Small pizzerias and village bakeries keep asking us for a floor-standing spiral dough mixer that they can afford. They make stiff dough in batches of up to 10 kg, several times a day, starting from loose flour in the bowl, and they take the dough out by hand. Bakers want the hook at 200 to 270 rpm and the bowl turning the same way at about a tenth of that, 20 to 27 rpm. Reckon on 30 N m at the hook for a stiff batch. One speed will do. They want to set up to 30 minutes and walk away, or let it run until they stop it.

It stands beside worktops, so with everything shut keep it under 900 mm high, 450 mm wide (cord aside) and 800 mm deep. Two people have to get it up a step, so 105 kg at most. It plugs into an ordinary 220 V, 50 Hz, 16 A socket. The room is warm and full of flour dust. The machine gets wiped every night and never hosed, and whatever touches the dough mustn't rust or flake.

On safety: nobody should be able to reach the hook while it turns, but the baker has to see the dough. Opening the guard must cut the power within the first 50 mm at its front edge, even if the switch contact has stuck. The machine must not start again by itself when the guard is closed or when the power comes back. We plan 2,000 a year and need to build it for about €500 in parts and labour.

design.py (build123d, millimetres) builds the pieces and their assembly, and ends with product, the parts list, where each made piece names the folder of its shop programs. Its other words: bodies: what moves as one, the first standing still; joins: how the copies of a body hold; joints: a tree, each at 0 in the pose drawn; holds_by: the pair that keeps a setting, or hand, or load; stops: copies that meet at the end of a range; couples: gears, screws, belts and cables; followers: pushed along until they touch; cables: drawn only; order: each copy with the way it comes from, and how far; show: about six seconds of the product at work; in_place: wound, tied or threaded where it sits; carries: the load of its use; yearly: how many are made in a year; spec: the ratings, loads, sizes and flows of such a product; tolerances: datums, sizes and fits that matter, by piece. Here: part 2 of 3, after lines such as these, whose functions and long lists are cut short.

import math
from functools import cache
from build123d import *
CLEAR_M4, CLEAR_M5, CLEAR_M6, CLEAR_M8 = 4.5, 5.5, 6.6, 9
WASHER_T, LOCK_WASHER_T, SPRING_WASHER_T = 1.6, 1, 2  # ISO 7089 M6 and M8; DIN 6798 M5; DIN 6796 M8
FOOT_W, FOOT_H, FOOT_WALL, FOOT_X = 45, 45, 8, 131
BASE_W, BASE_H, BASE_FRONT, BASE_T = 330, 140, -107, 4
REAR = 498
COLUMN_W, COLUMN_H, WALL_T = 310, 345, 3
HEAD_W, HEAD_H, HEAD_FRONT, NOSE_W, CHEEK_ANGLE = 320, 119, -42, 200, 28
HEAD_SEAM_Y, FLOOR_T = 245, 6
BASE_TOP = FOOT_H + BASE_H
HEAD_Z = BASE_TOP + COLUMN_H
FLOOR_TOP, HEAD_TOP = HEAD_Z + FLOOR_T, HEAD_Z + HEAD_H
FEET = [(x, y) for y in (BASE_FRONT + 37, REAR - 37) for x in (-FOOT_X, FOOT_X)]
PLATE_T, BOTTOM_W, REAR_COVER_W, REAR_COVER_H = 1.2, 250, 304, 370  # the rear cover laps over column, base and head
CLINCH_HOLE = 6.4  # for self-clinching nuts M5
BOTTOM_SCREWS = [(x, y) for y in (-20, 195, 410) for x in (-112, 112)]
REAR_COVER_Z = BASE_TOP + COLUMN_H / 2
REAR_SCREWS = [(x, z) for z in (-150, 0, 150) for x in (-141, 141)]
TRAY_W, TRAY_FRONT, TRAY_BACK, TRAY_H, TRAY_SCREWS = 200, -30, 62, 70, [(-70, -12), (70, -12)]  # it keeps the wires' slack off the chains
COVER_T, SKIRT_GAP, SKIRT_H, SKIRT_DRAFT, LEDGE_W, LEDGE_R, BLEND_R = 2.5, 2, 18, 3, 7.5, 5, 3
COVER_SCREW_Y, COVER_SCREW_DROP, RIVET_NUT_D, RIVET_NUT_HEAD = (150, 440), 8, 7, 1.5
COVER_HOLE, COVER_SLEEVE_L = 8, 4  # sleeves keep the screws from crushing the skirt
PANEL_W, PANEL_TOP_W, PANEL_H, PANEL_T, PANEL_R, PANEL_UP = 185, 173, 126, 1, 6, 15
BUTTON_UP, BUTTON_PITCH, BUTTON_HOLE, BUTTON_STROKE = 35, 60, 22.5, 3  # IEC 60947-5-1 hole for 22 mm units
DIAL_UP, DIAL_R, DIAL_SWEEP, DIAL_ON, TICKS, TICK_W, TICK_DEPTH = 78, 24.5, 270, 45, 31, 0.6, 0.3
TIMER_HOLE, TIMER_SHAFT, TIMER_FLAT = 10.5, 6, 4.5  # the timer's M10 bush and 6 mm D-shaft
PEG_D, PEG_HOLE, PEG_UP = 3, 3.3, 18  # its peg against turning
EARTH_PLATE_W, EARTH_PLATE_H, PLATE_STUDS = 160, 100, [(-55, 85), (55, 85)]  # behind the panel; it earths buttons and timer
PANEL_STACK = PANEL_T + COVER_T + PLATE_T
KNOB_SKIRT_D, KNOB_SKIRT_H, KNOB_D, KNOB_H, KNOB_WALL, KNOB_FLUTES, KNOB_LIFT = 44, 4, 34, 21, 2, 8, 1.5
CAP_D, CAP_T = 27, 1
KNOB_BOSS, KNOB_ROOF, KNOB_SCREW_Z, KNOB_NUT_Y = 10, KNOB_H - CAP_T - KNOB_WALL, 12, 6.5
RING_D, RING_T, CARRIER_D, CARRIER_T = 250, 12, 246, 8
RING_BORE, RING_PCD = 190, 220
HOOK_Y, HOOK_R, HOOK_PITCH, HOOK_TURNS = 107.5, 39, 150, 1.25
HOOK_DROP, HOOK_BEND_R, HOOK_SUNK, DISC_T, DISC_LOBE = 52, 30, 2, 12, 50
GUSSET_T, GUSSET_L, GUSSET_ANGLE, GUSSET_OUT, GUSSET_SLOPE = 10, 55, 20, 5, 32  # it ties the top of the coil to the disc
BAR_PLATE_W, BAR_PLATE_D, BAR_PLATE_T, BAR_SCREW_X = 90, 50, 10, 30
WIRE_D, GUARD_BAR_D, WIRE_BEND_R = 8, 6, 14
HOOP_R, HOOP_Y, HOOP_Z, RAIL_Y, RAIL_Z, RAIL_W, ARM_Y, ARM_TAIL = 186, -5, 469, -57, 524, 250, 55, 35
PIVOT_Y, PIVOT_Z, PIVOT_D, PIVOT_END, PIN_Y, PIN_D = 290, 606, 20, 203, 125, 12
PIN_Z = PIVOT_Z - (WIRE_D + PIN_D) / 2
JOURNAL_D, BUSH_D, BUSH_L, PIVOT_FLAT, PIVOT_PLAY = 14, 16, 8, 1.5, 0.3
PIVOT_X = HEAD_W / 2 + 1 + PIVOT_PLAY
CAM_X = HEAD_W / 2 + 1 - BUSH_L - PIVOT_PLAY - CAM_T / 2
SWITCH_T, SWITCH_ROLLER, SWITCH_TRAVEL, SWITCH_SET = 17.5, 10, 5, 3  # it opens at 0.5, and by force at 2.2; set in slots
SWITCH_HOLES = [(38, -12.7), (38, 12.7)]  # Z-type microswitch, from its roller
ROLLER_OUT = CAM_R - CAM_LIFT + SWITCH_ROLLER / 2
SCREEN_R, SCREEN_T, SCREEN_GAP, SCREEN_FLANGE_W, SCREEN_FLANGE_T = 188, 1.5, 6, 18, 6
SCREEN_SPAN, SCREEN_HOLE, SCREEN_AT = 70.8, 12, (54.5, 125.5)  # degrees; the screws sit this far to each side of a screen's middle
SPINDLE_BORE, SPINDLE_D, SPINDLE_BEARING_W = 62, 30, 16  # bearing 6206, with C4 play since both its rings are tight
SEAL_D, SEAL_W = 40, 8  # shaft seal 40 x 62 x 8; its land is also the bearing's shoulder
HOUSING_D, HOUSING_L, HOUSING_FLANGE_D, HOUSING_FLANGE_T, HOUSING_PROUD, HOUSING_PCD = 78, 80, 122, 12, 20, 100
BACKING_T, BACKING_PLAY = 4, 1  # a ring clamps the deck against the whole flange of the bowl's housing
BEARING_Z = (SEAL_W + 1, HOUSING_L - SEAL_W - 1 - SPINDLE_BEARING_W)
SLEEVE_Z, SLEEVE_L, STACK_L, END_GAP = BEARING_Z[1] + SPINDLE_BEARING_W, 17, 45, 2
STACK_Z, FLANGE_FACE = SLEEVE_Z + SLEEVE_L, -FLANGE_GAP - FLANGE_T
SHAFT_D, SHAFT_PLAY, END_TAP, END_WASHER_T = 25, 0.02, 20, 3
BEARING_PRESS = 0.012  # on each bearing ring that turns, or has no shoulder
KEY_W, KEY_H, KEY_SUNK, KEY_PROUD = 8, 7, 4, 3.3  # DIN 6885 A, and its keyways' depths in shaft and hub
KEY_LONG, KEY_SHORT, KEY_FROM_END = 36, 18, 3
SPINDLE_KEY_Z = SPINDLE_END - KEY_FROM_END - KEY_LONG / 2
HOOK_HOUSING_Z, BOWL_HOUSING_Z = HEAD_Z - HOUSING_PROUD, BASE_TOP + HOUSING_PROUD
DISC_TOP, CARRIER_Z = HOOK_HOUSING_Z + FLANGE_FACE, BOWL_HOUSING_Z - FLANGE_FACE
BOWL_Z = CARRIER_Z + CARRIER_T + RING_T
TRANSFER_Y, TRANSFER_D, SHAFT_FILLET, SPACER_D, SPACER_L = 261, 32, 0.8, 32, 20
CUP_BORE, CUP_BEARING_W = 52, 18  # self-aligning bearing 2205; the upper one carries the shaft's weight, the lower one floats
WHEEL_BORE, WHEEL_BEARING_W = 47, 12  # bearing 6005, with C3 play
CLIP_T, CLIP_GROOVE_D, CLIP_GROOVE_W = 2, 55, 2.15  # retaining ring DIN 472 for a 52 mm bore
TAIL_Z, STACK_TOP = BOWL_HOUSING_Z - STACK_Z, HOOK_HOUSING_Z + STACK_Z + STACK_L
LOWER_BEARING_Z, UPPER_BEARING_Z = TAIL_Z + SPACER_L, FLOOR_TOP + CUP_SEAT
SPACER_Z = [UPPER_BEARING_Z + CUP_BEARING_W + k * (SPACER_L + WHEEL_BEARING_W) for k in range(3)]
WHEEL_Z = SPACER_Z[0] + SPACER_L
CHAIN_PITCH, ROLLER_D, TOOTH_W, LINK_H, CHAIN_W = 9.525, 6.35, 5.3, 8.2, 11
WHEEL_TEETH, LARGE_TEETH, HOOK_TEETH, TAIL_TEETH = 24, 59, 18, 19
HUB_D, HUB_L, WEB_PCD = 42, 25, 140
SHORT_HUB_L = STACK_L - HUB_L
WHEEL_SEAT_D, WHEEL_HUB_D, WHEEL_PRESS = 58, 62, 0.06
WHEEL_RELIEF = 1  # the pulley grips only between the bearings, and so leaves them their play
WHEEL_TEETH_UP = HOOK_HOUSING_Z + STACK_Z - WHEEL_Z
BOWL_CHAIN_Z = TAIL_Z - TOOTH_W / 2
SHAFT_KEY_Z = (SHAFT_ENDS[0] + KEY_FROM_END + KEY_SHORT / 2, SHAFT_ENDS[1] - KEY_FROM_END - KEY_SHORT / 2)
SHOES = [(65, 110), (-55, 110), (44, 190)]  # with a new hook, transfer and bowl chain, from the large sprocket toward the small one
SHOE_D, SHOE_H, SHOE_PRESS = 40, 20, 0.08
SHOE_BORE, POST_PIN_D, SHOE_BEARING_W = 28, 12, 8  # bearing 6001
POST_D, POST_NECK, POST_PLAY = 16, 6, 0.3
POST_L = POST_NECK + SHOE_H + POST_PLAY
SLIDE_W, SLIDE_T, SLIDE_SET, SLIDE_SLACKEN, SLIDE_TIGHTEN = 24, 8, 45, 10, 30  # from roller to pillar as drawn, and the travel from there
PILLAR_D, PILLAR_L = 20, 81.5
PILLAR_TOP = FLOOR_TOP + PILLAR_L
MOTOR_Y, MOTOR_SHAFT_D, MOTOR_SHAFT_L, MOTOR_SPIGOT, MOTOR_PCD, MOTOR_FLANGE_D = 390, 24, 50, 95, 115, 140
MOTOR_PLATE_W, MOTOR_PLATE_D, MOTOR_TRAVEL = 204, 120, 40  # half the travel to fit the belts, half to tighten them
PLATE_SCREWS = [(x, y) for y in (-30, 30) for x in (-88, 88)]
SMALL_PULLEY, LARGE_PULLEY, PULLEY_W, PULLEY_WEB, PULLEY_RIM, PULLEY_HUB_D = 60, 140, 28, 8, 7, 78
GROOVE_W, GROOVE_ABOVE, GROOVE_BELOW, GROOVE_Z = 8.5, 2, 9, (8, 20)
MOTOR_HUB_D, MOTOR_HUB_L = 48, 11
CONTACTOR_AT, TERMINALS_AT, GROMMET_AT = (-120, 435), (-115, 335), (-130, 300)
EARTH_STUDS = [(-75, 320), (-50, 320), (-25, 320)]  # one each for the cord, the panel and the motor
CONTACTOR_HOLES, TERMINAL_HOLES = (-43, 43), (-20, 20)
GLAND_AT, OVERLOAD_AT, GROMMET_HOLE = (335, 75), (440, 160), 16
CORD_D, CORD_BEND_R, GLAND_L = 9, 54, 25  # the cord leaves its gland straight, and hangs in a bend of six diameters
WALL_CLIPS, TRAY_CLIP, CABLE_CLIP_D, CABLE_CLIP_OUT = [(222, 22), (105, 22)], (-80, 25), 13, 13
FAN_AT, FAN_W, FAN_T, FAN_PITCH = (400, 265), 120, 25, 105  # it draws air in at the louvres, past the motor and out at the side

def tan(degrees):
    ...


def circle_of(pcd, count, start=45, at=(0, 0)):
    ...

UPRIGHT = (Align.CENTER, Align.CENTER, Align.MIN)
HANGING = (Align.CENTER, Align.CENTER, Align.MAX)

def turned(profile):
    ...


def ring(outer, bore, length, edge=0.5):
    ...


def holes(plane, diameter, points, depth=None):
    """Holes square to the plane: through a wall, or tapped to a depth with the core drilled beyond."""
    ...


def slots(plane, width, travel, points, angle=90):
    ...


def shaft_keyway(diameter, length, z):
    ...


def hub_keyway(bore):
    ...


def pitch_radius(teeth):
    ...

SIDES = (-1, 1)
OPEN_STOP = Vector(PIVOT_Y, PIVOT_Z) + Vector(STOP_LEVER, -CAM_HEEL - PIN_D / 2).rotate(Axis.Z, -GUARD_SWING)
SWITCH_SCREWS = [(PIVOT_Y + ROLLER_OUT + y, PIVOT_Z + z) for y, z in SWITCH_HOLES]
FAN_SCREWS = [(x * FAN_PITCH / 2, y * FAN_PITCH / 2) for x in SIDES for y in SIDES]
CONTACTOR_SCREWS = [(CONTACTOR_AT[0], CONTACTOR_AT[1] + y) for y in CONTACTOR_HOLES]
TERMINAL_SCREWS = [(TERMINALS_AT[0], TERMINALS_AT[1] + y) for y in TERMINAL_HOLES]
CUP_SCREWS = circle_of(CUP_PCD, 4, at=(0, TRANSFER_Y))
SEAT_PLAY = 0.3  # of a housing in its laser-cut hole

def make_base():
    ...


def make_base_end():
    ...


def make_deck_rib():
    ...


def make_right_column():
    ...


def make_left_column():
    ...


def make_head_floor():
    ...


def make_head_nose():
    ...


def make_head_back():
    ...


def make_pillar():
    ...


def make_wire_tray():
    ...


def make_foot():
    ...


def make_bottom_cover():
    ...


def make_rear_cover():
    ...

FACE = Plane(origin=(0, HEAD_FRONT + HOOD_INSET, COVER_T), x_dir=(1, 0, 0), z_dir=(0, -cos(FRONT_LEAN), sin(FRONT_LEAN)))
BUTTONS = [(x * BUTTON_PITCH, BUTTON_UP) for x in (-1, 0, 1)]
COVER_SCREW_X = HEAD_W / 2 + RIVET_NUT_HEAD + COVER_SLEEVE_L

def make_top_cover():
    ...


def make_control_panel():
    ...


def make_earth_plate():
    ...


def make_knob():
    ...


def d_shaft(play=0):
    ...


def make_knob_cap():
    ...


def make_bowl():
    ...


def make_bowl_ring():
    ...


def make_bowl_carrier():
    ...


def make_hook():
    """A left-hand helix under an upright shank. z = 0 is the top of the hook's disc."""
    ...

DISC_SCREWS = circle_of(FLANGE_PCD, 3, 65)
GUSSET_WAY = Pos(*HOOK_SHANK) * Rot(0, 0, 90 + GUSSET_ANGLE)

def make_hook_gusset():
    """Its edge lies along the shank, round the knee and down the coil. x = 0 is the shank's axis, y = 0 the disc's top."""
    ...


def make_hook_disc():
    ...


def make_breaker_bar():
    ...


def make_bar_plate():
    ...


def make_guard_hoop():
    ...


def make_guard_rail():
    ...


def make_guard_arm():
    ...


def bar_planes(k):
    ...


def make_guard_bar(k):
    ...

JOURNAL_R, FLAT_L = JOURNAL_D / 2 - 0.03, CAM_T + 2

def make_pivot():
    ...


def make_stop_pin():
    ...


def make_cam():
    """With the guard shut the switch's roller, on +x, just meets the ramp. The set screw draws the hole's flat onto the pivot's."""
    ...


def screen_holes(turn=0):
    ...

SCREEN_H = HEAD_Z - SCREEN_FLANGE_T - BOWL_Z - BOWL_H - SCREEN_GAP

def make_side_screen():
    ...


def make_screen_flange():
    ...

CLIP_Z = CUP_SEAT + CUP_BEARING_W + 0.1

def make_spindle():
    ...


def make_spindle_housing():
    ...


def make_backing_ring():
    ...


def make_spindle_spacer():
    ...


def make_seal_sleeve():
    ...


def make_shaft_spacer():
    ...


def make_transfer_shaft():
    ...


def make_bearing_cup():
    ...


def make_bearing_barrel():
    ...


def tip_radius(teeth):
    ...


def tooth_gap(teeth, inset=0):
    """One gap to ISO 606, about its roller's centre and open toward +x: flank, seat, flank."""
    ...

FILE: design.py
def toothed_rim(teeth, z):
    """The blank's profile round the teeth, which are eased on both sides."""
    tip = tip_radius(teeth)
    return [(tip - 4, z), (tip, z + 0.8), (tip, z + TOOTH_W - 0.8), (tip - 4, z + TOOTH_W)]

def sprocket(profile, teeth, z=0, keyed=True):
    gap = tooth_gap(teeth)
    gap = Face(Wire([*gap.edges(), Edge.make_line(gap @ 0, gap @ 1)]))
    with BuildPart() as part:
        add(turned(profile))
        with BuildSketch(Plane.XY.offset(z)), PolarLocations(pitch_radius(teeth), teeth):
            add(gap)
        extrude(amount=TOOTH_W, dir=(0, 0, 1), mode=Mode.SUBTRACT)
        if keyed:
            hub_keyway(SHAFT_D)
    return part.part


def hub_profile(teeth, length):
    return [(SHAFT_D / 2, 0, 0.8), *toothed_rim(teeth, 0), (HUB_D / 2, TOOTH_W, -2), (HUB_D / 2, length, 0.5), (SHAFT_D / 2, length, 0.8)]


LARGE_SPROCKET = hub_profile(LARGE_TEETH, HUB_L)
HOOK_SPROCKET = hub_profile(HOOK_TEETH, SHORT_HUB_L)
TAIL_SPROCKET = hub_profile(TAIL_TEETH, HUB_L)
COLLAR = ring(HUB_D, SHAFT_D + 0.05, SHORT_HUB_L)
WHEEL_L, WHEEL_SHOULDERS = WHEEL_TEETH_UP + TOOTH_W, (WHEEL_BEARING_W + 0.15, WHEEL_BEARING_W + SPACER_L - 0.15)
WHEEL_BORE_R, WHEEL_SEAT_R, WHEEL_RELIEF_R = (WHEEL_BORE - BEARING_PRESS) / 2, (WHEEL_SEAT_D + WHEEL_PRESS) / 2, (WHEEL_SEAT_D - WHEEL_RELIEF) / 2
WHEEL = [(WHEEL_BORE_R, 0, 0.8), (WHEEL_RELIEF_R, 0, 0.5), (WHEEL_RELIEF_R, WHEEL_BEARING_W), (WHEEL_SEAT_R, WHEEL_BEARING_W + 1), (WHEEL_SEAT_R, PULLEY_W), (WHEEL_HUB_D / 2, PULLEY_W),
         (WHEEL_HUB_D / 2, WHEEL_TEETH_UP, -0.8), *toothed_rim(WHEEL_TEETH, WHEEL_TEETH_UP), (WHEEL_BORE_R, WHEEL_L, 0.8),
         (WHEEL_BORE_R, WHEEL_SHOULDERS[1]), (WHEEL_BORE / 2 - 3, WHEEL_SHOULDERS[1]), (WHEEL_BORE / 2 - 3, WHEEL_SHOULDERS[0]), (WHEEL_BORE_R, WHEEL_SHOULDERS[0])]


def make_large_sprocket():
    with BuildPart() as part:
        add(sprocket(LARGE_SPROCKET, LARGE_TEETH))
        holes(Plane.XY, CLEAR_M6, circle_of(WEB_PCD, 4))  # they hold it while the teeth are cut
    return part.part


def make_hook_sprocket():
    return sprocket(HOOK_SPROCKET, HOOK_TEETH)


def make_tail_sprocket():
    return sprocket(TAIL_SPROCKET, TAIL_TEETH)


def make_keyed_collar():
    with BuildPart() as part:
        add(turned(COLLAR))
        hub_keyway(SHAFT_D)
    return part.part


def make_pulley_sprocket():
    return sprocket(WHEEL, WHEEL_TEETH, WHEEL_TEETH_UP, keyed=False)


def vee(datum, z, above=GROOVE_ABOVE, below=GROOVE_BELOW):
    """A groove of 34 degrees on a small pulley, and of 38 on a large one."""
    slope = tan(17 if datum <= 118 else 19)
    return [(datum / 2 + out, z + side * (GROOVE_W / 2 + out * slope)) for side, out in ((-1, above), (-1, -below), (1, -below), (1, above))]


SMALL_RIM, LARGE_RIM = SMALL_PULLEY / 2 + GROOVE_ABOVE, LARGE_PULLEY / 2 + GROOVE_ABOVE
MOTOR_PULLEY = [(MOTOR_SHAFT_D / 2 + 0.01, -MOTOR_HUB_L, 0.8), (MOTOR_HUB_D / 2, -MOTOR_HUB_L, 0.5), (MOTOR_HUB_D / 2, 0), (SMALL_RIM, 0, 0.5),
                (SMALL_RIM, PULLEY_W, 0.5), (MOTOR_SHAFT_D / 2 + 0.01, PULLEY_W, 0.8)]
PULLEY = [(WHEEL_SEAT_D / 2, 0, 0.8), (LARGE_RIM, 0, 0.5), (LARGE_RIM, PULLEY_W, 0.5), (WHEEL_SEAT_D / 2, PULLEY_W, 0.8)]


def pulley_dish(proud=0):
    """The cast hollow on each side of the large pulley's web."""
    hub, rim, depth = PULLEY_HUB_D / 2, LARGE_PULLEY / 2 - GROOVE_BELOW - PULLEY_RIM, (PULLEY_W - PULLEY_WEB) / 2
    with BuildPart() as dish:
        with BuildSketch(Plane.XZ) as section:
            Polygon((hub - proud * tan(5), -proud), (rim + proud * tan(5), -proud), (rim - depth * tan(5), depth), (hub + depth * tan(5), depth), align=None)
            fillet(section.vertices().group_by(Axis.Y)[-1], 4)
        revolve(axis=Axis.Z)
        mirror(about=Plane.XY.offset(PULLEY_W / 2))
    return dish.part


def make_large_pulley():
    with BuildPart() as part:
        add(turned(PULLEY))
        add(pulley_dish(), mode=Mode.SUBTRACT)
        for z in GROOVE_Z:
            add(turned(vee(LARGE_PULLEY, z)), mode=Mode.SUBTRACT)
    return part.part


def make_motor_pulley():
    with BuildPart() as part:
        add(turned(MOTOR_PULLEY))
        for z in GROOVE_Z:
            add(turned(vee(SMALL_PULLEY, z)), mode=Mode.SUBTRACT)
        hub_keyway(MOTOR_SHAFT_D)
        with Locations(Plane.YZ), Locations((0, -MOTOR_HUB_L / 2)):
            Cylinder(3, MOTOR_HUB_D / 2, align=UPRIGHT, mode=Mode.SUBTRACT)
    return part.part


def make_motor_plate():
    with BuildPart() as part:
        with BuildSketch():
            RectangleRounded(MOTOR_PLATE_W, MOTOR_PLATE_D, 10)
        extrude(amount=FLOOR_T)
        slots(Plane.XY, CLEAR_M6, MOTOR_TRAVEL, PLATE_SCREWS)
        holes(Plane.XY, MOTOR_SPIGOT + SEAT_PLAY, [(0, 0)])
        holes(Plane.XY, CLEAR_M8, circle_of(MOTOR_PCD, 4))
    return part.part


POST = [(CLEAR_M6 / 2, 0), (POST_D / 2, 0, 0.5), (POST_D / 2, POST_NECK, 0.3), (POST_PIN_D / 2 - 0.01, POST_NECK), (POST_PIN_D / 2 - 0.01, POST_L, 0.5), (CLEAR_M6 / 2, POST_L)]
SHOE_BORE_R, SHOE_BEARING_Z = (SHOE_BORE - SHOE_PRESS) / 2, (0, SHOE_H - SHOE_BEARING_W)
SHOE = [(SHOE_BORE_R, 0, 0.5), (SHOE_D / 2, 0, 0.8), (SHOE_D / 2, SHOE_H, 0.8), (SHOE_BORE_R, SHOE_H, 0.5), (SHOE_BORE_R, SHOE_BEARING_Z[1]),
        (SHOE_BORE / 2 - 2, SHOE_BEARING_Z[1]), (SHOE_BORE / 2 - 2, SHOE_BEARING_W), (SHOE_BORE_R, SHOE_BEARING_W)]


def make_tensioner_slide():
    near, far = SLIDE_SET - SLIDE_SLACKEN, SLIDE_SET + SLIDE_TIGHTEN
    with BuildPart() as part:
        with BuildSketch(), Locations((far / 2, 0)):
            SlotCenterToCenter(far, SLIDE_W)
        extrude(amount=SLIDE_T)
        holes(Plane.XY, 6, [(0, 0)])
        slots(Plane.XY, CLEAR_M8, far - near, [((near + far) / 2, 0)], angle=0)
    return part.part


def make_tensioner_post():
    return turned(POST)


def make_tensioner_shoe():
    return turned(SHOE)

# ---------------------------------------------------------------- Bought parts

@cache
def screw(kind, d, length):
    """kind: hex (ISO 4017), cap (ISO 4762) or pan (ISO 7045)."""
    across, high = {"hex": {6: (10, 4), 8: (13, 5.3)}, "cap": {6: (10, 6)}, "pan": {4: (8, 3.1), 5: (9.5, 3.7)}}[kind][d]
    with BuildPart() as part:
        with BuildSketch():
            RegularPolygon(across / 2, 6, major_radius=False) if kind == "hex" else Circle(across / 2)
        extrude(amount=high)
        if kind == "pan":
            fillet(part.edges().sort_by(Axis.Z)[-1], high / 2)
        if kind != "hex":
            with BuildSketch(Plane.XY.offset(high)):
                RegularPolygon(0.41 * d, 6, major_radius=False) if kind == "cap" else [Rectangle(d, d / 5, rotation=a) for a in (0, 90)]
            extrude(amount=-high / 2, mode=Mode.SUBTRACT)
        Cylinder(d / 2, length, align=HANGING)
    return part.part


@cache
def set_screw(d, length):
    with BuildPart() as part:
        add(turned([(0, -length), (d / 2, -length, 0.6), (d / 2, 0), (0, 0)]))
        with BuildSketch():
            RegularPolygon(d / 4, 6, major_radius=False)
        extrude(amount=-d / 2, mode=Mode.SUBTRACT)
    return part.part


@cache
def nut(d, across, high):
    with BuildPart() as part:
        with BuildSketch():
            RegularPolygon(across / 2, 6, major_radius=False)
        extrude(amount=high)
        Hole(d / 2)
    return part.part


@cache
def lock_nut(d):
    """ISO 10511: a hexagon, and a collar round the nylon ring."""
    across, high, overall = {4: (7, 3.2, 5), 5: (8, 4.7, 6.2), 8: (13, 6.8, 9.2)}[d]
    with BuildPart() as part:
        add(nut(d, across, high))
        Cylinder(0.47 * across, overall, align=UPRIGHT)
        Hole(d / 2)
    return part.part


@cache
def plain_ring(outer, bore, length, edge=0.1):
    return turned(ring(outer, bore, length, edge))


@cache
def make_key(length):
    with BuildPart() as part:
        with BuildSketch(Plane.YZ):
            SlotOverall(length, KEY_W, rotation=90)
        extrude(amount=KEY_H)
    return part.part


def make_seal():
    bore, lip = SPINDLE_BORE / 2, SEAL_D / 2
    return turned([(lip + 1, 0), (bore, 0, 0.5), (bore, SEAL_W, 0.5), (bore - 2, SEAL_W), (bore - 2, 2), (lip + 3, 2), (lip + 3, 7), (lip + 1, 7), (lip, 6), (lip, 5)])


def make_clip():
    with BuildPart() as part:
        Cylinder(CLIP_GROOVE_D / 2, CLIP_T, align=UPRIGHT)
        Hole(CLIP_GROOVE_D / 2 - 4.5)
        Box(CLIP_GROOVE_D, 14, 10, align=(Align.MIN, Align.CENTER, Align.CENTER), mode=Mode.SUBTRACT)
    return part.part


def loop(wheels, out=0):
    """The run of a belt anticlockwise round wheels (x, y, radius); a negative radius presses on its back."""
    runs = []
    for (*here, r), (*there, next_r) in zip(wheels, wheels[1:] + wheels[:1]):
        way = Vector(there) - Vector(here)
        side = way.normalized().rotate(Axis.Z, -math.degrees(math.acos((r - next_r) / way.length)))
        runs.append(Edge.make_line(Vector(here) + side * (r + out), Vector(there) + side * (next_r + out)))
    return Wire([edge for run, after in zip(runs, runs[1:] + runs[:1]) for edge in (run, Edge.make_tangent_arc(run @ 1, run % 1, after @ 0))])


def make_belt():
    path = loop([(0, 0, LARGE_PULLEY / 2), (0, MOTOR_Y - TRANSFER_Y, SMALL_PULLEY / 2)])
    with BuildPart() as part:
        with BuildSketch(Plane(path @ 0, x_dir=(path % 0).cross(Vector(0, 0, 1)), z_dir=-(path % 0))):
            Polygon(*[(r - LARGE_PULLEY / 2, z) for r, z in vee(LARGE_PULLEY, 0, GROOVE_ABOVE, 6)], align=None)
        sweep(path=path)
    return part.part

def make_chain(teeth, distance, at):
    """Two rows of plates round a large sprocket, a small one and the shoe, with a roller in each tooth gap that they wrap and evenly between."""
    large, small, shoe = (0, 0, pitch_radius(LARGE_TEETH)), (0, distance, pitch_radius(teeth)), (*at, -(SHOE_D + LINK_H) / 2)
    wheels = [large, shoe, small] if at[0] > 0 else [large, small, shoe]
    path = loop(wheels)
    gaps = circle_of(2 * large[2], LARGE_TEETH, 0) + circle_of(2 * small[2], teeth, 0, at=(0, distance))
    seats = sorted(path.param_at_point(gap) for gap in gaps if path.distance_to((*gap, 0)) < 1e-6)
    rollers = []
    for start, end in zip(seats, seats[1:] + [seats[0] + 1]):
        links = round((end - start) * path.length / CHAIN_PITCH)
        rollers += [path @ ((start + (end - start) * k / links) % 1) for k in range(links)]
    with BuildPart() as part:
        extrude(Face(loop(wheels, LINK_H / 2), [loop(wheels, -LINK_H / 2)]), amount=CHAIN_W / 2, both=True)
        Box(1000, 1000, TOOTH_W + 0.5, mode=Mode.SUBTRACT)
        with Locations(*rollers):
            Cylinder(ROLLER_D / 2, CHAIN_W + 1.5)
    return part.part


def make_motor():
    with BuildPart() as part:
        add(turned([(0, -255), (85, -255, 8), (85, -185), (72, -185), (72, -22), (55, -22), (55, -14), (MOTOR_FLANGE_D / 2, -14), (MOTOR_FLANGE_D / 2, 0),
                    (MOTOR_SPIGOT / 2, 0), (MOTOR_SPIGOT / 2, 3), (20, 3), (20, 0), (MOTOR_SHAFT_D / 2 + 0.05, 0), (MOTOR_SHAFT_D / 2 + 0.05, -40), (0, -40)]))
        with Locations((0, 0, -30)), PolarLocations(77, 24):
            Box(16, 3, 150, align=HANGING)
        with Locations((97, 0, -40)):  # terminals and capacitors
            Box(56, 110, 120, align=HANGING)
        with Locations(*circle_of(MOTOR_PCD, 4)):
            Hole(4, 14)
    return part.part


def make_motor_shaft():
    with BuildPart() as part:
        add(turned([(0, -40), (MOTOR_SHAFT_D / 2, -40), (MOTOR_SHAFT_D / 2, MOTOR_SHAFT_L, 1), (0, MOTOR_SHAFT_L)]))
        shaft_keyway(MOTOR_SHAFT_D, KEY_LONG, MOTOR_SHAFT_L / 2)
    return part.part


def make_footed_block(width, length, high, screws):
    with BuildPart() as part:
        Box(width, length, high, align=UPRIGHT)
        Box(width, 2 * screws[1] + 12, 3, align=UPRIGHT)
        holes(Plane.XY, CLEAR_M4, [(0, y) for y in screws])
    return part.part


def make_panel_unit(body, gap, bush):
    """A box behind a panel, with an M10 bush through it. z = 0 is the panel's front."""
    with BuildPart() as part:
        with Locations((0, 0, -gap)):
            Box(*body, align=HANGING)
            Cylinder(5, gap + bush, align=UPRIGHT)
    return part.part


def make_timer():
    with BuildPart() as part:
        add(make_panel_unit((48, 44, 28), PANEL_STACK, 5.5))
        with Locations((0, 0, 5.5)):
            Hole(TIMER_SHAFT / 2 + 0.05, 20)
        with Locations((0, PEG_UP, -PANEL_STACK)):
            Cylinder(PEG_D / 2, 3, align=UPRIGHT)
    return part.part


def make_timer_shaft():
    with BuildPart() as part:
        extrude(d_shaft(), amount=KNOB_LIFT + KNOB_ROOF)
        with Locations((0, 0, 6)):
            Cylinder(TIMER_SHAFT / 2, 20.5, align=HANGING)
    return part.part


def make_lamp():
    return turned([(0, -40), (9, -40), (9, -16), (11, -16), (11, 0), (14.5, 0), (14.5, 11, -1.5), (12, 11), (12, 11.5), (0, 12.5)])


def make_button():
    return turned([(0, -40), (9, -40), (9, -16), (11, -16), (11, 0), (14.3, 0), (14.3, 11, -2), (11.6, 11), (11.6, 10.5 - 4 - BUTTON_STROKE), (0, 10.5 - 4 - BUTTON_STROKE)])


def make_button_cap():
    ribs = [corner for r in (6.5, 4.5, 2.5) for corner in ((r + 0.8, 11), (r, 11.2), (r - 0.8, 11))]
    return turned([(0, 6.5), (11.5, 6.5), (11.5, 11.5, -0.8), (9, 11.5), (7.6, 11), *ribs, (0, 11)])


def make_switch():
    """The origin is the middle of its roller; the plunger goes in along +y."""
    with BuildPart() as part:
        with Locations((0, 32, 0)):
            Box(SWITCH_T, 24, 49)
        with Locations(Plane.XZ.offset(-10)):
            Cylinder(6, 10, align=HANGING)
            Hole(4.05, 18)
        holes(Plane.YZ, 4.2, SWITCH_HOLES)
    return part.part


def make_switch_plunger():
    with BuildPart() as part:
        Cylinder(SWITCH_ROLLER / 2, 4, rotation=(0, 90, 0))
        with Locations(Plane.XZ):
            Cylinder(4, 22, align=HANGING)
    return part.part


def make_fan():
    with BuildPart() as part:
        Box(FAN_W, FAN_W, FAN_T, align=UPRIGHT)
        Hole(FAN_W / 2 - 3)
        holes(Plane.XY.offset(FAN_T / 2), CLEAR_M4, FAN_SCREWS)
        Cylinder(24, FAN_T, align=UPRIGHT)
        with PolarLocations(40, 4, 45):
            Box(40, 4, 3, align=UPRIGHT)
        with Locations((0, 0, 14)), PolarLocations(36, 5):
            Box(34, 26, 1.5, rotation=(35, 0, 0))
    return part.part


def make_ring_lug():
    with BuildPart() as part:
        Cylinder(5, 1, align=UPRIGHT)
        with Locations((0, 10, 0)):
            Box(5, 14, 1, align=UPRIGHT)
            with Locations((0, 2, 0)):
                Box(5, 10, 5, align=UPRIGHT)
        Hole(2.65)
    return part.part


def make_cable_clip():
    """The screw is on the z axis, and the wires run along x."""
    with BuildPart() as part:
        with Locations((0, -6, 0)):
            Box(10, CABLE_CLIP_OUT + 6, 2, align=(Align.CENTER, Align.MIN, Align.MIN))
        Hole(2.65)
        with Locations(Pos(0, CABLE_CLIP_OUT, CABLE_CLIP_D / 2 + 0.5) * Rot(0, 90, 0)):
            Cylinder(CABLE_CLIP_D / 2, 10)
            Cylinder(CABLE_CLIP_D / 2 - 2, 10, mode=Mode.SUBTRACT)
    return part.part


def make_plug():
    with BuildPart() as part:
        add(turned([(0, 0), (6, 0), (8, 15), (18, 25), (18, 45), (0, 45)]))
        with Locations((-9.5, 0, 45), (9.5, 0, 45)):
            Cylinder(2.4, 19, align=UPRIGHT)
    return part.part


# ---------------------------------------------------------------- Places

FLIP = Rot(180, 0, 0)
HOOK_AT, BOWL_AT = SPINDLES = Pos(0, HOOK_Y, HOOK_HOUSING_Z), Pos(0, 0, BOWL_HOUSING_Z) * FLIP
CUPS = [Pos(0, TRANSFER_Y, z) for z in (BASE_TOP - BASE_T, FLOOR_TOP)]
SHAFT_BEARINGS = [Pos(0, TRANSFER_Y, z) for z in (LOWER_BEARING_Z, UPPER_BEARING_Z)]
WHEEL_BEARINGS = [Pos(0, TRANSFER_Y, z + SPACER_L) for z in SPACER_Z[:2]]
SHAFT_TIPS = [at * Pos(0, 0, STACK_Z + STACK_L) for at in SPINDLES] + [Pos(0, TRANSFER_Y, STACK_TOP), Pos(0, TRANSFER_Y, TAIL_Z - HUB_L) * FLIP]
CHAINS = [HOOK_AT * Pos(0, 0, STACK_Z + TOOTH_W / 2), Pos(0, TRANSFER_Y, STACK_TOP - TOOTH_W / 2) * FLIP, Pos(0, 0, BOWL_CHAIN_Z)]
SLIDES = [Pos(*tuple((chain * Pos(*shoe)).position)[:2], z) * turn for chain, shoe, z, turn
          in zip(CHAINS, SHOES, (PILLAR_TOP, PILLAR_TOP, BASE_TOP - BASE_T - PILLAR_L), (Pos(), Rot(0, 0, 180), FLIP))]
POSTS = [SLIDES[0] * FLIP, SLIDES[1] * Pos(0, 0, SLIDE_T), SLIDES[2] * FLIP]
PILLARS = [at * Pos(SLIDE_SET, 0, 0) for at in SLIDES] + [Pos(*at, PILLAR_TOP) for at in TRAY_SCREWS]
PILLAR_FIXINGS = [at * Pos(0, 0, t) for at, t in zip(PILLARS, [SLIDE_T] * 3 + [PLATE_T] * 2)]
MOTOR_AT = Pos(0, MOTOR_Y, FLOOR_TOP)
PANEL_AT = Pos(0, 0, HEAD_TOP) * FACE.location * Pos(0, PANEL_UP, 0)
LAMP_AT, START_AT, STOP_AT = CONTROLS = [PANEL_AT * Pos(x, y, PANEL_T) for x, y in BUTTONS]
TIMER_AT = PANEL_AT * Pos(0, DIAL_UP, PANEL_T)
STUDS = [PANEL_AT * Pos(*at, -COVER_T) * FLIP for at in PLATE_STUDS]
SWITCH_AT = Pos(WALL_T + SWITCH_T / 2 - HEAD_W / 2, PIVOT_Y + ROLLER_OUT, PIVOT_Z)
REAR_COVER_AT = Plane((0, REAR, REAR_COVER_Z), x_dir=(-1, 0, 0), z_dir=(0, 1, 0)).location
PLUG_AT = Plane((-184, 430, 18), x_dir=(1, 0, 0), z_dir=(0, 1, 0)).location


def outward(side, x, y, z):
    """A place on the left (-1) or right (1) side, with z pointing out and x to the rear."""
    return Plane((side * x, y, z), x_dir=(0, 1, 0), z_dir=(side, 0, 0)).location


COVER_FIXINGS = [outward(s, HEAD_W / 2, y, HEAD_TOP - COVER_SCREW_DROP) for s in SIDES for y in COVER_SCREW_Y]
HOUSING_FIXINGS = [at * Pos(*p, HOUSING_PROUD + t) for at, t in zip(SPINDLES, (FLOOR_T, BASE_T + BACKING_T)) for p in circle_of(HOUSING_PCD, 4)]
STOP_PINS = [outward(s, HEAD_W / 2, PIN_Y, PIN_Z) for s in SIDES] + [outward(s, HEAD_W / 2 - WALL_T, OPEN_STOP.X, OPEN_STOP.Y) * FLIP for s in SIDES]
SWITCH_FIXINGS = [outward(-1, HEAD_W / 2, *at) for at in SWITCH_SCREWS]
EARTHS = [Pos(*at, BASE_TOP) for at in EARTH_STUDS] + [STUDS[0] * Pos(0, 0, PLATE_T)]
CLIPS = [outward(-1, HEAD_W / 2 - WALL_T, y, HEAD_Z + z) * FLIP for y, z in WALL_CLIPS] + [Pos(*TRAY_CLIP, PILLAR_TOP + PLATE_T), STUDS[1] * Pos(0, 0, PLATE_T)]
GLAND, OVERLOAD, FAN = (outward(-1, COLUMN_W / 2, y, BASE_TOP + z) for y, z in (GLAND_AT, OVERLOAD_AT, FAN_AT))

if __name__ == "__main__":
    base_end, foot, arm, pivot, pin, cam = make_base_end(), make_foot(), make_guard_arm(), make_pivot(), make_stop_pin(), make_cam()
    spindle, housing, spindle_spacer, sleeve, seal = make_spindle(), make_spindle_housing(), make_spindle_spacer(), make_seal_sleeve(), make_seal()
    spacer, large_sprocket, belt = make_shaft_spacer(), make_large_sprocket(), make_belt()
    side_screen, screen_flange = make_side_screen(), make_screen_flange()
    bush = turned([(JOURNAL_D / 2, 1 - BUSH_L), (BUSH_D / 2, 1 - BUSH_L), (BUSH_D / 2, 0), (11, 0), (11, 1), (JOURNAL_D / 2, 1, 0.5)])
    rivet_nut = turned([(2.5, -10), (RIVET_NUT_D / 2, -10), (RIVET_NUT_D / 2, 0), (5, 0), (5, RIVET_NUT_HEAD), (2.5, RIVET_NUT_HEAD)])
    washer, lock_washer = plain_ring(16, 8.4, WASHER_T), plain_ring(10, 5.3, LOCK_WASHER_T)
    clinch_nut = turned([(2.5, -0.9), (CLINCH_HOLE / 2, -0.9), (CLINCH_HOLE / 2, 0), (4.35, 0), (4.35, 2), (2.5, 2)])
    pillar, slide, post, shoe = make_pillar(), make_tensioner_slide(), make_tensioner_post(), make_tensioner_shoe()
    button, button_cap, ring_lug, cable_clip = make_button(), make_button_cap(), make_ring_lug(), make_cable_clip()
    assembly = Compound(children=[
        Pos(0, 0, FOOT_H) * make_base(),  # Base-1
        *[Pos(0, y, FOOT_H + BASE_H / 2) * Rot(90, 0, 0) * base_end for y in (BASE_FRONT + BASE_T, REAR)],  # Base end
        Pos(0, PILLARS[2].position.Y - PILLAR_D / 2, BASE_TOP - BASE_T) * Rot(90, 0, 0) * make_deck_rib(),  # Deck rib-1
        Pos(0, 0, BASE_TOP) * make_left_column(),  # Left column-1
        Pos(0, 0, BASE_TOP) * make_right_column(),  # Right column-1
        Pos(0, 0, HEAD_Z) * make_head_floor(),  # Head floor-1
        Pos(0, 0, HEAD_Z) * make_head_nose(),  # Head nose-1
        Pos(0, 0, HEAD_Z) * make_head_back(),  # Head back-1
        *[at * pillar for at in PILLARS],  # Pillar
        *[Pos(*at, FOOT_H) * foot for at in FEET],  # Foot
        *[Pos(*at, FOOT_H - FOOT_WALL) * FLIP * washer for at in FEET],  # Washer
        *[Pos(*at, FOOT_H - FOOT_WALL - WASHER_T) * FLIP * screw("hex", 8, 25) for at in FEET],  # Foot screw
        *[Pos(*at, FOOT_H + BASE_T) * lock_nut(8) for at in FEET],  # Foot nut
        Pos(0, 0, FOOT_H - PLATE_T) * make_bottom_cover(),  # Bottom cover-1
        *[Pos(*at, FOOT_H - PLATE_T) * FLIP * screw("pan", 4, 6) for at in BOTTOM_SCREWS],  # Bottom screw, thread lock
        *[REAR_COVER_AT * Pos(*at, -WALL_T) * FLIP * clinch_nut for at in REAR_SCREWS],  # Rear nut
        REAR_COVER_AT * make_rear_cover(),  # Rear cover-1
        *[REAR_COVER_AT * Pos(*at, PLATE_T) * lock_washer for at in REAR_SCREWS],  # Rear washer
        *[REAR_COVER_AT * Pos(*at, PLATE_T + LOCK_WASHER_T) * screw("pan", 5, 12) for at in REAR_SCREWS],  # Rear screw

        *[at * housing for at in SPINDLES],  # Spindle housing
        *[at * spindle for at in SPINDLES],  # Spindle
        *[at * Pos(0, 0, z) * plain_ring(40, SPINDLE_D, SPINDLE_BEARING_W, 0.8) for at in SPINDLES for z in BEARING_Z],  # Spindle bearing inner
        *[at * Pos(0, 0, z) * plain_ring(SPINDLE_BORE, 40.4, SPINDLE_BEARING_W, 0.8) for at in SPINDLES for z in BEARING_Z],  # Spindle bearing outer
        *[at * Pos(0, 0, BEARING_Z[0] + SPINDLE_BEARING_W) * spindle_spacer for at in SPINDLES],  # Spindle spacer

        *[at * Pos(0, 0, SLEEVE_Z) * sleeve for at in SPINDLES],  # Seal sleeve
        *[at * end * seal for at in SPINDLES for end in (Pos(), Pos(0, 0, HOUSING_L) * FLIP)],  # Shaft seal
        BOWL_AT * Pos(0, 0, HOUSING_PROUD + BASE_T) * make_backing_ring(),  # Backing ring-1
        *[at * washer for at in HOUSING_FIXINGS],  # Washer
        *[at * Pos(0, 0, WASHER_T) * screw("hex", 8, 20) for at in HOUSING_FIXINGS],  # Housing screw, thread lock
        *[at * Pos(SHAFT_D / 2 - KEY_SUNK, 0, SPINDLE_KEY_Z) * make_key(KEY_LONG) for at in SPINDLES],  # Long key

        Pos(0, TRANSFER_Y, 0) * make_transfer_shaft(),  # Transfer shaft-1
        CUPS[0] * make_bearing_barrel(),  # Bearing barrel-1
        CUPS[1] * make_bearing_cup(),  # Bearing cup-1
        CUPS[1] * Pos(0, 0, CLIP_Z) * make_clip(),  # Retaining ring-1
        *[Pos(*p, BASE_TOP) * screw("cap", 6, 16) for p in CUP_SCREWS],  # Barrel screw, thread lock
        *[Pos(*p, HEAD_Z) * FLIP * screw("cap", 6, 16) for p in CUP_SCREWS],  # Cup screw, thread lock
        *[at * plain_ring(34, SHAFT_D, CUP_BEARING_W, 0.8) for at in SHAFT_BEARINGS],  # Shaft bearing inner
        *[at * plain_ring(CUP_BORE, 34.4, CUP_BEARING_W, 0.8) for at in SHAFT_BEARINGS],  # Shaft bearing outer
        *[at * plain_ring(32, SHAFT_D, WHEEL_BEARING_W, 0.6) for at in WHEEL_BEARINGS],  # Wheel bearing inner
        *[at * plain_ring(WHEEL_BORE, 32.4, WHEEL_BEARING_W, 0.6) for at in WHEEL_BEARINGS],  # Wheel bearing outer
        *[Pos(0, TRANSFER_Y, z) * spacer for z in (*SPACER_Z, TAIL_Z)],  # Shaft spacer
        *[Pos(SHAFT_D / 2 - KEY_SUNK, TRANSFER_Y, z) * make_key(KEY_SHORT) for z in SHAFT_KEY_Z],  # Short key

        Pos(0, TRANSFER_Y, WHEEL_Z) * make_pulley_sprocket(),  # Pulley sprocket-1
        Pos(0, TRANSFER_Y, WHEEL_Z) * make_large_pulley(),  # Large pulley-1
        HOOK_AT * Pos(0, 0, STACK_Z) * large_sprocket,  # Large sprocket-1
        Pos(0, TRANSFER_Y, STACK_TOP) * FLIP * large_sprocket,  # Large sprocket-2
        Pos(0, HOOK_Y, STACK_TOP) * FLIP * make_hook_sprocket(),  # Hook sprocket-1
        Pos(0, TRANSFER_Y, TAIL_Z) * FLIP * make_tail_sprocket(),  # Tail sprocket-1
        BOWL_AT * Pos(0, 0, STACK_Z) * large_sprocket,  # Large sprocket-3

        BOWL_AT * Pos(0, 0, STACK_Z + HUB_L) * make_keyed_collar(),  # Keyed collar-1
        *[at * plain_ring(34, 8.5, END_WASHER_T) for at in SHAFT_TIPS],  # End washer
        *[at * Pos(0, 0, END_WASHER_T) * screw("hex", 8, 20) for at in SHAFT_TIPS],  # End screw, thread lock
        CHAINS[0] * make_chain(WHEEL_TEETH, TRANSFER_Y - HOOK_Y, SHOES[0]),  # Hook chain-1
        CHAINS[1] * make_chain(HOOK_TEETH, TRANSFER_Y - HOOK_Y, SHOES[1]),  # Transfer chain-1
        CHAINS[2] * make_chain(TAIL_TEETH, TRANSFER_Y, SHOES[2]),  # Bowl chain-1
        *[at * slide for at in SLIDES],  # Tensioner slide
        *[at * post for at in POSTS],  # Tensioner post
        *[at * Pos(0, 0, POST_NECK) * shoe for at in POSTS],  # Tensioner shoe
        *[at * Pos(0, 0, POST_NECK + z) * plain_ring(SHOE_BORE, POST_PIN_D, SHOE_BEARING_W, 0.3) for at in POSTS for z in SHOE_BEARING_Z],  # Shoe bearing
        *[at * Pos(0, 0, POST_L) * plain_ring(18, 6.4, WASHER_T) for at in POSTS],  # Post washer
        *[at * Pos(0, 0, POST_L + WASHER_T) * screw("hex", 6, 35) for at in POSTS],  # Post screw, thread lock
        Pos(0, 0, PILLAR_TOP) * make_wire_tray(),  # Wire tray-1
        *[at * plain_ring(18, 8.4, SPRING_WASHER_T) for at in PILLAR_FIXINGS],  # Spring washer
        *[at * Pos(0, 0, SPRING_WASHER_T) * screw("hex", 8, 20) for at in PILLAR_FIXINGS],  # Pillar screw

        MOTOR_AT * make_motor_plate(),  # Motor plate-1
        *[MOTOR_AT * Pos(*p, FLOOR_T) * plain_ring(12, 6.4, WASHER_T) for p in PLATE_SCREWS],  # Plate washer
        *[MOTOR_AT * Pos(*p, FLOOR_T + WASHER_T) * screw("cap", 6, 14) for p in PLATE_SCREWS],  # Plate screw, thread lock
        MOTOR_AT * make_motor(),  # Motor-1
        MOTOR_AT * make_motor_shaft(),  # Motor shaft-1
        *[MOTOR_AT * Pos(*p, FLOOR_T) * screw("hex", 8, 16) for p in circle_of(MOTOR_PCD, 4)],  # Motor screw, thread lock
        MOTOR_AT * Pos(MOTOR_SHAFT_D / 2 - KEY_SUNK, 0, MOTOR_SHAFT_L / 2) * make_key(KEY_LONG),  # Long key
        Pos(0, MOTOR_Y, WHEEL_Z) * make_motor_pulley(),  # Motor pulley-1
        Pos(MOTOR_SHAFT_D / 2 - KEY_SUNK + KEY_H + 8, MOTOR_Y, WHEEL_Z - MOTOR_HUB_L / 2) * Rot(0, 90, 0) * set_screw(6, 8),  # Set screw, thread lock
        *[Pos(0, TRANSFER_Y, WHEEL_Z + z) * belt for z in GROOVE_Z],  # V-belt

        Pos(0, 0, CARRIER_Z) * make_bowl_carrier(),  # Bowl carrier-1
        Pos(0, 0, BOWL_Z - RING_T) * make_bowl_ring(),  # Bowl ring-1
        Pos(0, 0, BOWL_Z) * make_bowl(),  # Bowl-1
        *[Pos(*p, CARRIER_Z) * FLIP * screw("hex", 8, 16) for p in circle_of(RING_PCD, 4)],  # Bowl screw, thread lock
        Pos(0, HOOK_Y, DISC_TOP) * make_hook_disc(),  # Hook disc-1
        Pos(0, HOOK_Y, DISC_TOP) * make_hook(),  # Spiral hook-1
        Pos(0, HOOK_Y, DISC_TOP) * GUSSET_WAY * Pos(0, -GUSSET_OUT) * Rot(90, 0, 0) * make_hook_gusset(),  # Hook gusset-1
        *[at * Pos(*p, FLANGE_FACE - t) * FLIP * screw("hex", 8, 20) for at, t in zip(SPINDLES, (DISC_T, CARRIER_T)) for p in DISC_SCREWS],  # Flange screw, thread lock
        Pos(0, 0, HEAD_Z - BAR_PLATE_T) * make_bar_plate(),  # Bar plate-1
        Pos(0, 0, HEAD_Z - BAR_PLATE_T) * make_breaker_bar(),  # Breaker bar-1
        *[Pos(s * BAR_SCREW_X, 0, FLOOR_TOP) * screw("hex", 8, 16) for s in SIDES],  # Bar screw, thread lock
        *[Pos(0, 0, HEAD_Z - SCREEN_FLANGE_T) * Rot(0, 0, turn) * screen_flange for turn in SCREEN_AT],  # Screen flange
        *[Pos(0, 0, HEAD_Z - SCREEN_FLANGE_T - SCREEN_H) * Rot(0, 0, turn) * side_screen for turn in SCREEN_AT],  # Side screen
        *[Pos(*p, FLOOR_TOP) * screw("pan", 5, 12) for turn in SCREEN_AT for p in screen_holes(turn)],  # Screen screw, thread lock

        Pos(0, 0, HOOP_Z) * make_guard_hoop(),  # Guard hoop-1
        Pos(0, 0, RAIL_Z) * make_guard_rail(),  # Guard rail-1
        *[Plane.YZ.location * Pos(ARM_Y, PIVOT_Z, s * HOOP_R) * arm for s in SIDES],  # Guard arm
        *[at.location * make_guard_bar(0) for at in bar_planes(0)],  # Guard bar A
        *[at.location * make_guard_bar(1) for at in bar_planes(1)],  # Guard bar B
        *[at.location * make_guard_bar(2) for at in bar_planes(2)],  # Guard bar C
        *[at.location * make_guard_bar(3) for at in bar_planes(3)],  # Guard bar D
        *[at.location * make_guard_bar(4) for at in bar_planes(4)],  # Guard bar E
        *[at.location * make_guard_bar(5) for at in bar_planes(5)],  # Guard bar F
        *[at.location * make_guard_bar(6) for at in bar_planes(6)],  # Guard bar G
        *[outward(s, HEAD_W / 2, PIVOT_Y, PIVOT_Z) * bush for s in SIDES],  # Pivot bush
        *[outward(s, PIVOT_X, PIVOT_Y, PIVOT_Z) * pivot for s in SIDES],  # Pivot
        *[outward(s, HOOP_R + WIRE_D / 2 + 12, PIVOT_Y, PIVOT_Z) * set_screw(6, 12) for s in SIDES],  # Arm screw, thread lock
        *[Plane.YZ.location * Pos(PIVOT_Y, PIVOT_Z, s * CAM_X) * cam for s in SIDES],  # Cam
        *[Pos(s * CAM_X, PIVOT_Y - JOURNAL_R - 8, PIVOT_Z) * Rot(90, 0, 0) * set_screw(6, 8) for s in SIDES],  # Set screw, thread lock
        *[at * pin for at in STOP_PINS],  # Stop pin
        *[at * Pos(0, 0, -WALL_T) * FLIP * screw("cap", 6, 14) for at in STOP_PINS],  # Pin screw, thread lock
        SWITCH_AT * make_switch(),  # Guard switch-1
        SWITCH_AT * make_switch_plunger(),  # Switch plunger-1
        *[at * screw("pan", 4, 30) for at in SWITCH_FIXINGS],  # Switch screw
        *[at * Pos(0, 0, -WALL_T - SWITCH_T) * FLIP * lock_nut(4) for at in SWITCH_FIXINGS],  # Switch nut

        Pos(0, 0, HEAD_TOP) * make_top_cover(),  # Top cover-1
        *[at * rivet_nut for at in COVER_FIXINGS],  # Rivet nut
        *[at * Pos(0, 0, RIVET_NUT_HEAD) * plain_ring(7, 5.3, COVER_SLEEVE_L) for at in COVER_FIXINGS],  # Cover sleeve
        *[at * Pos(0, 0, COVER_SCREW_X - HEAD_W / 2) * screw("pan", 5, 12) for at in COVER_FIXINGS],  # Cover screw
        PANEL_AT * make_control_panel(),  # Control panel-1
        PANEL_AT * Pos(0, 0, -COVER_T - PLATE_T) * make_earth_plate(),  # Earth plate-1
        *[at * Cylinder(2.5, 12, align=UPRIGHT) for at in STUDS],  # Plate stud
        TIMER_AT * make_timer(),  # Timer-1
        TIMER_AT * make_timer_shaft(),  # Timer shaft-1
        *[at * nut(10, 16, 5) for at in (TIMER_AT, OVERLOAD)],  # Bush nut
        TIMER_AT * Pos(0, 0, KNOB_LIFT) * make_knob(),  # Knob-1
        TIMER_AT * Pos(0, TIMER_SHAFT / 2 - TIMER_FLAT - 8, KNOB_LIFT + KNOB_SCREW_Z) * Rot(90, 0, 0) * set_screw(3, 8),  # Knob screw-1
        TIMER_AT * Pos(0, -KNOB_NUT_Y, KNOB_LIFT + KNOB_SCREW_Z) * Rot(-90, 0, 90) * nut(3, 5.5, 2.4),  # Knob nut-1
        TIMER_AT * Pos(0, 0, KNOB_LIFT + KNOB_H - CAP_T) * make_knob_cap(),  # Knob cap-1
        LAMP_AT * make_lamp(),  # Power lamp-1
        START_AT * button,  # Start button-1
        START_AT * button_cap,  # Start cap-1
        STOP_AT * button,  # Stop button-1
        STOP_AT * button_cap,  # Stop cap-1
        *[at * Pos(0, 0, -PANEL_STACK) * FLIP * nut(22, 26, 6) for at in CONTROLS],  # Ring nut

        Pos(*CONTACTOR_AT, BASE_TOP) * make_footed_block(45, 72, 80, CONTACTOR_HOLES),  # Contactor-1
        Pos(*TERMINALS_AT, BASE_TOP) * make_footed_block(26, 26, 20, TERMINAL_HOLES),  # Terminal block-1
        *[Pos(*p, BASE_TOP + 3) * screw("pan", 4, 8) for p in CONTACTOR_SCREWS + TERMINAL_SCREWS],  # Fixing screw, thread lock
        *[at * lock_washer for at in EARTHS],  # Earth washer
        *[at * Pos(0, 0, LOCK_WASHER_T) * ring_lug for at in EARTHS],  # Earth lug
        *[at * Pos(0, 0, LOCK_WASHER_T + 1) * screw("pan", 5, 12) for at in EARTHS[:3]],  # Earth stud
        *[at * Pos(0, 0, -BASE_T) * FLIP * nut(5, 8, 4.7) for at in EARTHS[:3]],  # Earth nut
        EARTHS[3] * Pos(0, 0, LOCK_WASHER_T + 1) * nut(5, 8, 4.7),  # Earth nut-4
        *[at * cable_clip for at in CLIPS],  # Cable clip
        *[at * Pos(0, 0, -t) * FLIP * screw("pan", 5, 12) for at, t in zip(CLIPS, (WALL_T, WALL_T, PLATE_T))],  # Clip screw
        *[at * Pos(0, 0, 2) * lock_nut(5) for at in CLIPS],  # Clip nut
        FAN * Pos(0, 0, -WALL_T) * FLIP * make_fan(),  # Fan-1
        *[FAN * Pos(*p) * screw("pan", 4, 35) for p in FAN_SCREWS],  # Fan screw
        *[FAN * Pos(*p, -WALL_T - FAN_T) * FLIP * lock_nut(4) for p in FAN_SCREWS],  # Fan nut
        OVERLOAD * make_panel_unit((15, 30, 32), WALL_T, 10),  # Overload switch-1

        GLAND * turned([(CORD_D / 2, -8), (8, -8), (8, 0), (10.5, 0), (10.5, GLAND_L, 3), (CORD_D / 2, GLAND_L)]),  # Cord gland-1
        GLAND * Pos(0, 0, -WALL_T) * FLIP * nut(16, 22, 5),  # Gland nut-1
        Pos(*GROMMET_AT, HEAD_Z) * turned([(5.5, -2), (9, -2), (9, 0), (8, 0), (8, FLOOR_T), (10, FLOOR_T), (10, FLOOR_T + 2), (5.5, FLOOR_T + 2)]),  # Grommet-1
        PLUG_AT * make_plug(),  # Mains plug-1
    ])


# ---------------------------------------------------------------- The product

def made(material, finish, *names, **more):
    return {name: {"folder": name.lower().replace(" ", "_"), "material": material, "finish": finish, **more} for name in names}


def bought(what, finish, *names, **more):
    return {name: {"bought": what, "finish": finish, **more} for name in names}


def bought_rings(what, kind, **grams):
    """A ball bearing's two rings, which share its weight."""
    return {f"{kind} bearing {name}": {"bought": what, "finish": "steel", "material": RACES, "grams": share} for name, share in grams.items()}


def thread(d, pitch, start, end, male=True, at=(0, 0)):
    return {"male": male, "d": d, "pitch": pitch, "from": [*at, start], "to": [*at, end]}


def copies(name, *numbers):
    return [f"{name}-{n}" for n in numbers]


def put(names, way, travel=30):
    return {"put": [names] if isinstance(names, str) else names, "from": list(way), "travel": travel}


def along(names, *path):
    return {"put": [names] if isinstance(names, str) else names, "path": [list(p) for p in path]}


def group(name, first, *steps):
    return {"group": name, "steps": [{"put": [first]}, *steps]}


def bearing(kind, n):
    return [f"{kind} bearing inner-{n}", f"{kind} bearing outer-{n}"]


def point(place, x=0, y=0, z=0):
    return list((place * Pos(x, y, z)).position)


def cable(colour, d, *stations):
    """Each station is a point, and the way in which the cable passes it."""
    return {"d": d, "finish": colour + " rubber", "through": [["frame", list(at), list(way)] for at, way in stations]}


def lead(colour, *points, d=2.5):
    """A wire through the points, each passed in the direction from its neighbour before to its neighbour after."""
    p = [Vector(*q) for q in points]
    return cable(colour, d, *zip(p, [(b - a).normalized() for a, b in zip(p[:1] + p[:-1], p[1:] + p[-1:])]))


UP, DOWN, FRONT, BACK, LEFT, RIGHT = (0, 0, 1), (0, 0, -1), (0, -1, 0), (0, 1, 0), (-1, 0, 0), (1, 0, 0)
OUT, IN = tuple(FACE.z_dir), tuple(-FACE.z_dir)
PAINT, ZINC = "#d3d8e2 paint", "zinc steel"
STEEL, STAINLESS, C45, RACES = "mild steel S235", "stainless steel 304", "steel C45", "bearing steel 100Cr6"
MOTOR = "single-phase induction motor 220 V 1100 W 1400 rpm, frame 90 B14, with fan and capacitors"
TIMER = "clockwork timer switch 60 min, 250 V 15 A"
MICROSWITCH = "safety microswitch with roller plunger, normally closed, positive opening, sealed, 250 V 6 A"
START, STOP = (f"push button switch 22 mm, normally {contact}, spring return, 250 V 5 A" for contact in ("open", "closed"))
BARS = [f"Guard bar {letter}-{n}" for letter in "ABCDEFG" for n in ((1,) if letter == "A" else (1, 2))]
FRAME_WELDS = [("Base-1", "Base end-1"), ("Base-1", "Base end-2"), ("Base-1", "Left column-1"), ("Base-1", "Right column-1"), ("Left column-1", "Right column-1"),
               ("Head floor-1", "Left column-1"), ("Head floor-1", "Right column-1"), ("Head floor-1", "Head nose-1"), ("Head floor-1", "Head back-1"), ("Head nose-1", "Head back-1"),
               ("Base-1", "Deck rib-1"), ("Base-1", "Pillar-3"), ("Deck rib-1", "Pillar-3"), *[("Head floor-1", name) for name in copies("Pillar", 1, 2, 4, 5)]]
STAINLESS_WELDS = [("Bowl-1", "Bowl ring-1"), ("Spiral hook-1", "Hook disc-1"), ("Hook gusset-1", "Hook disc-1"), ("Hook gusset-1", "Spiral hook-1"), ("Breaker bar-1", "Bar plate-1"),
                   ("Side screen-1", "Screen flange-1"), ("Side screen-2", "Screen flange-2"),
                   *[(wire, other) for wire in ("Guard hoop-1", "Guard rail-1") for other in BARS + copies("Guard arm", 1, 2)]]
TRANSFER_RINGS = copies("Shaft bearing inner", 1, 2) + copies("Wheel bearing inner", 1, 2)
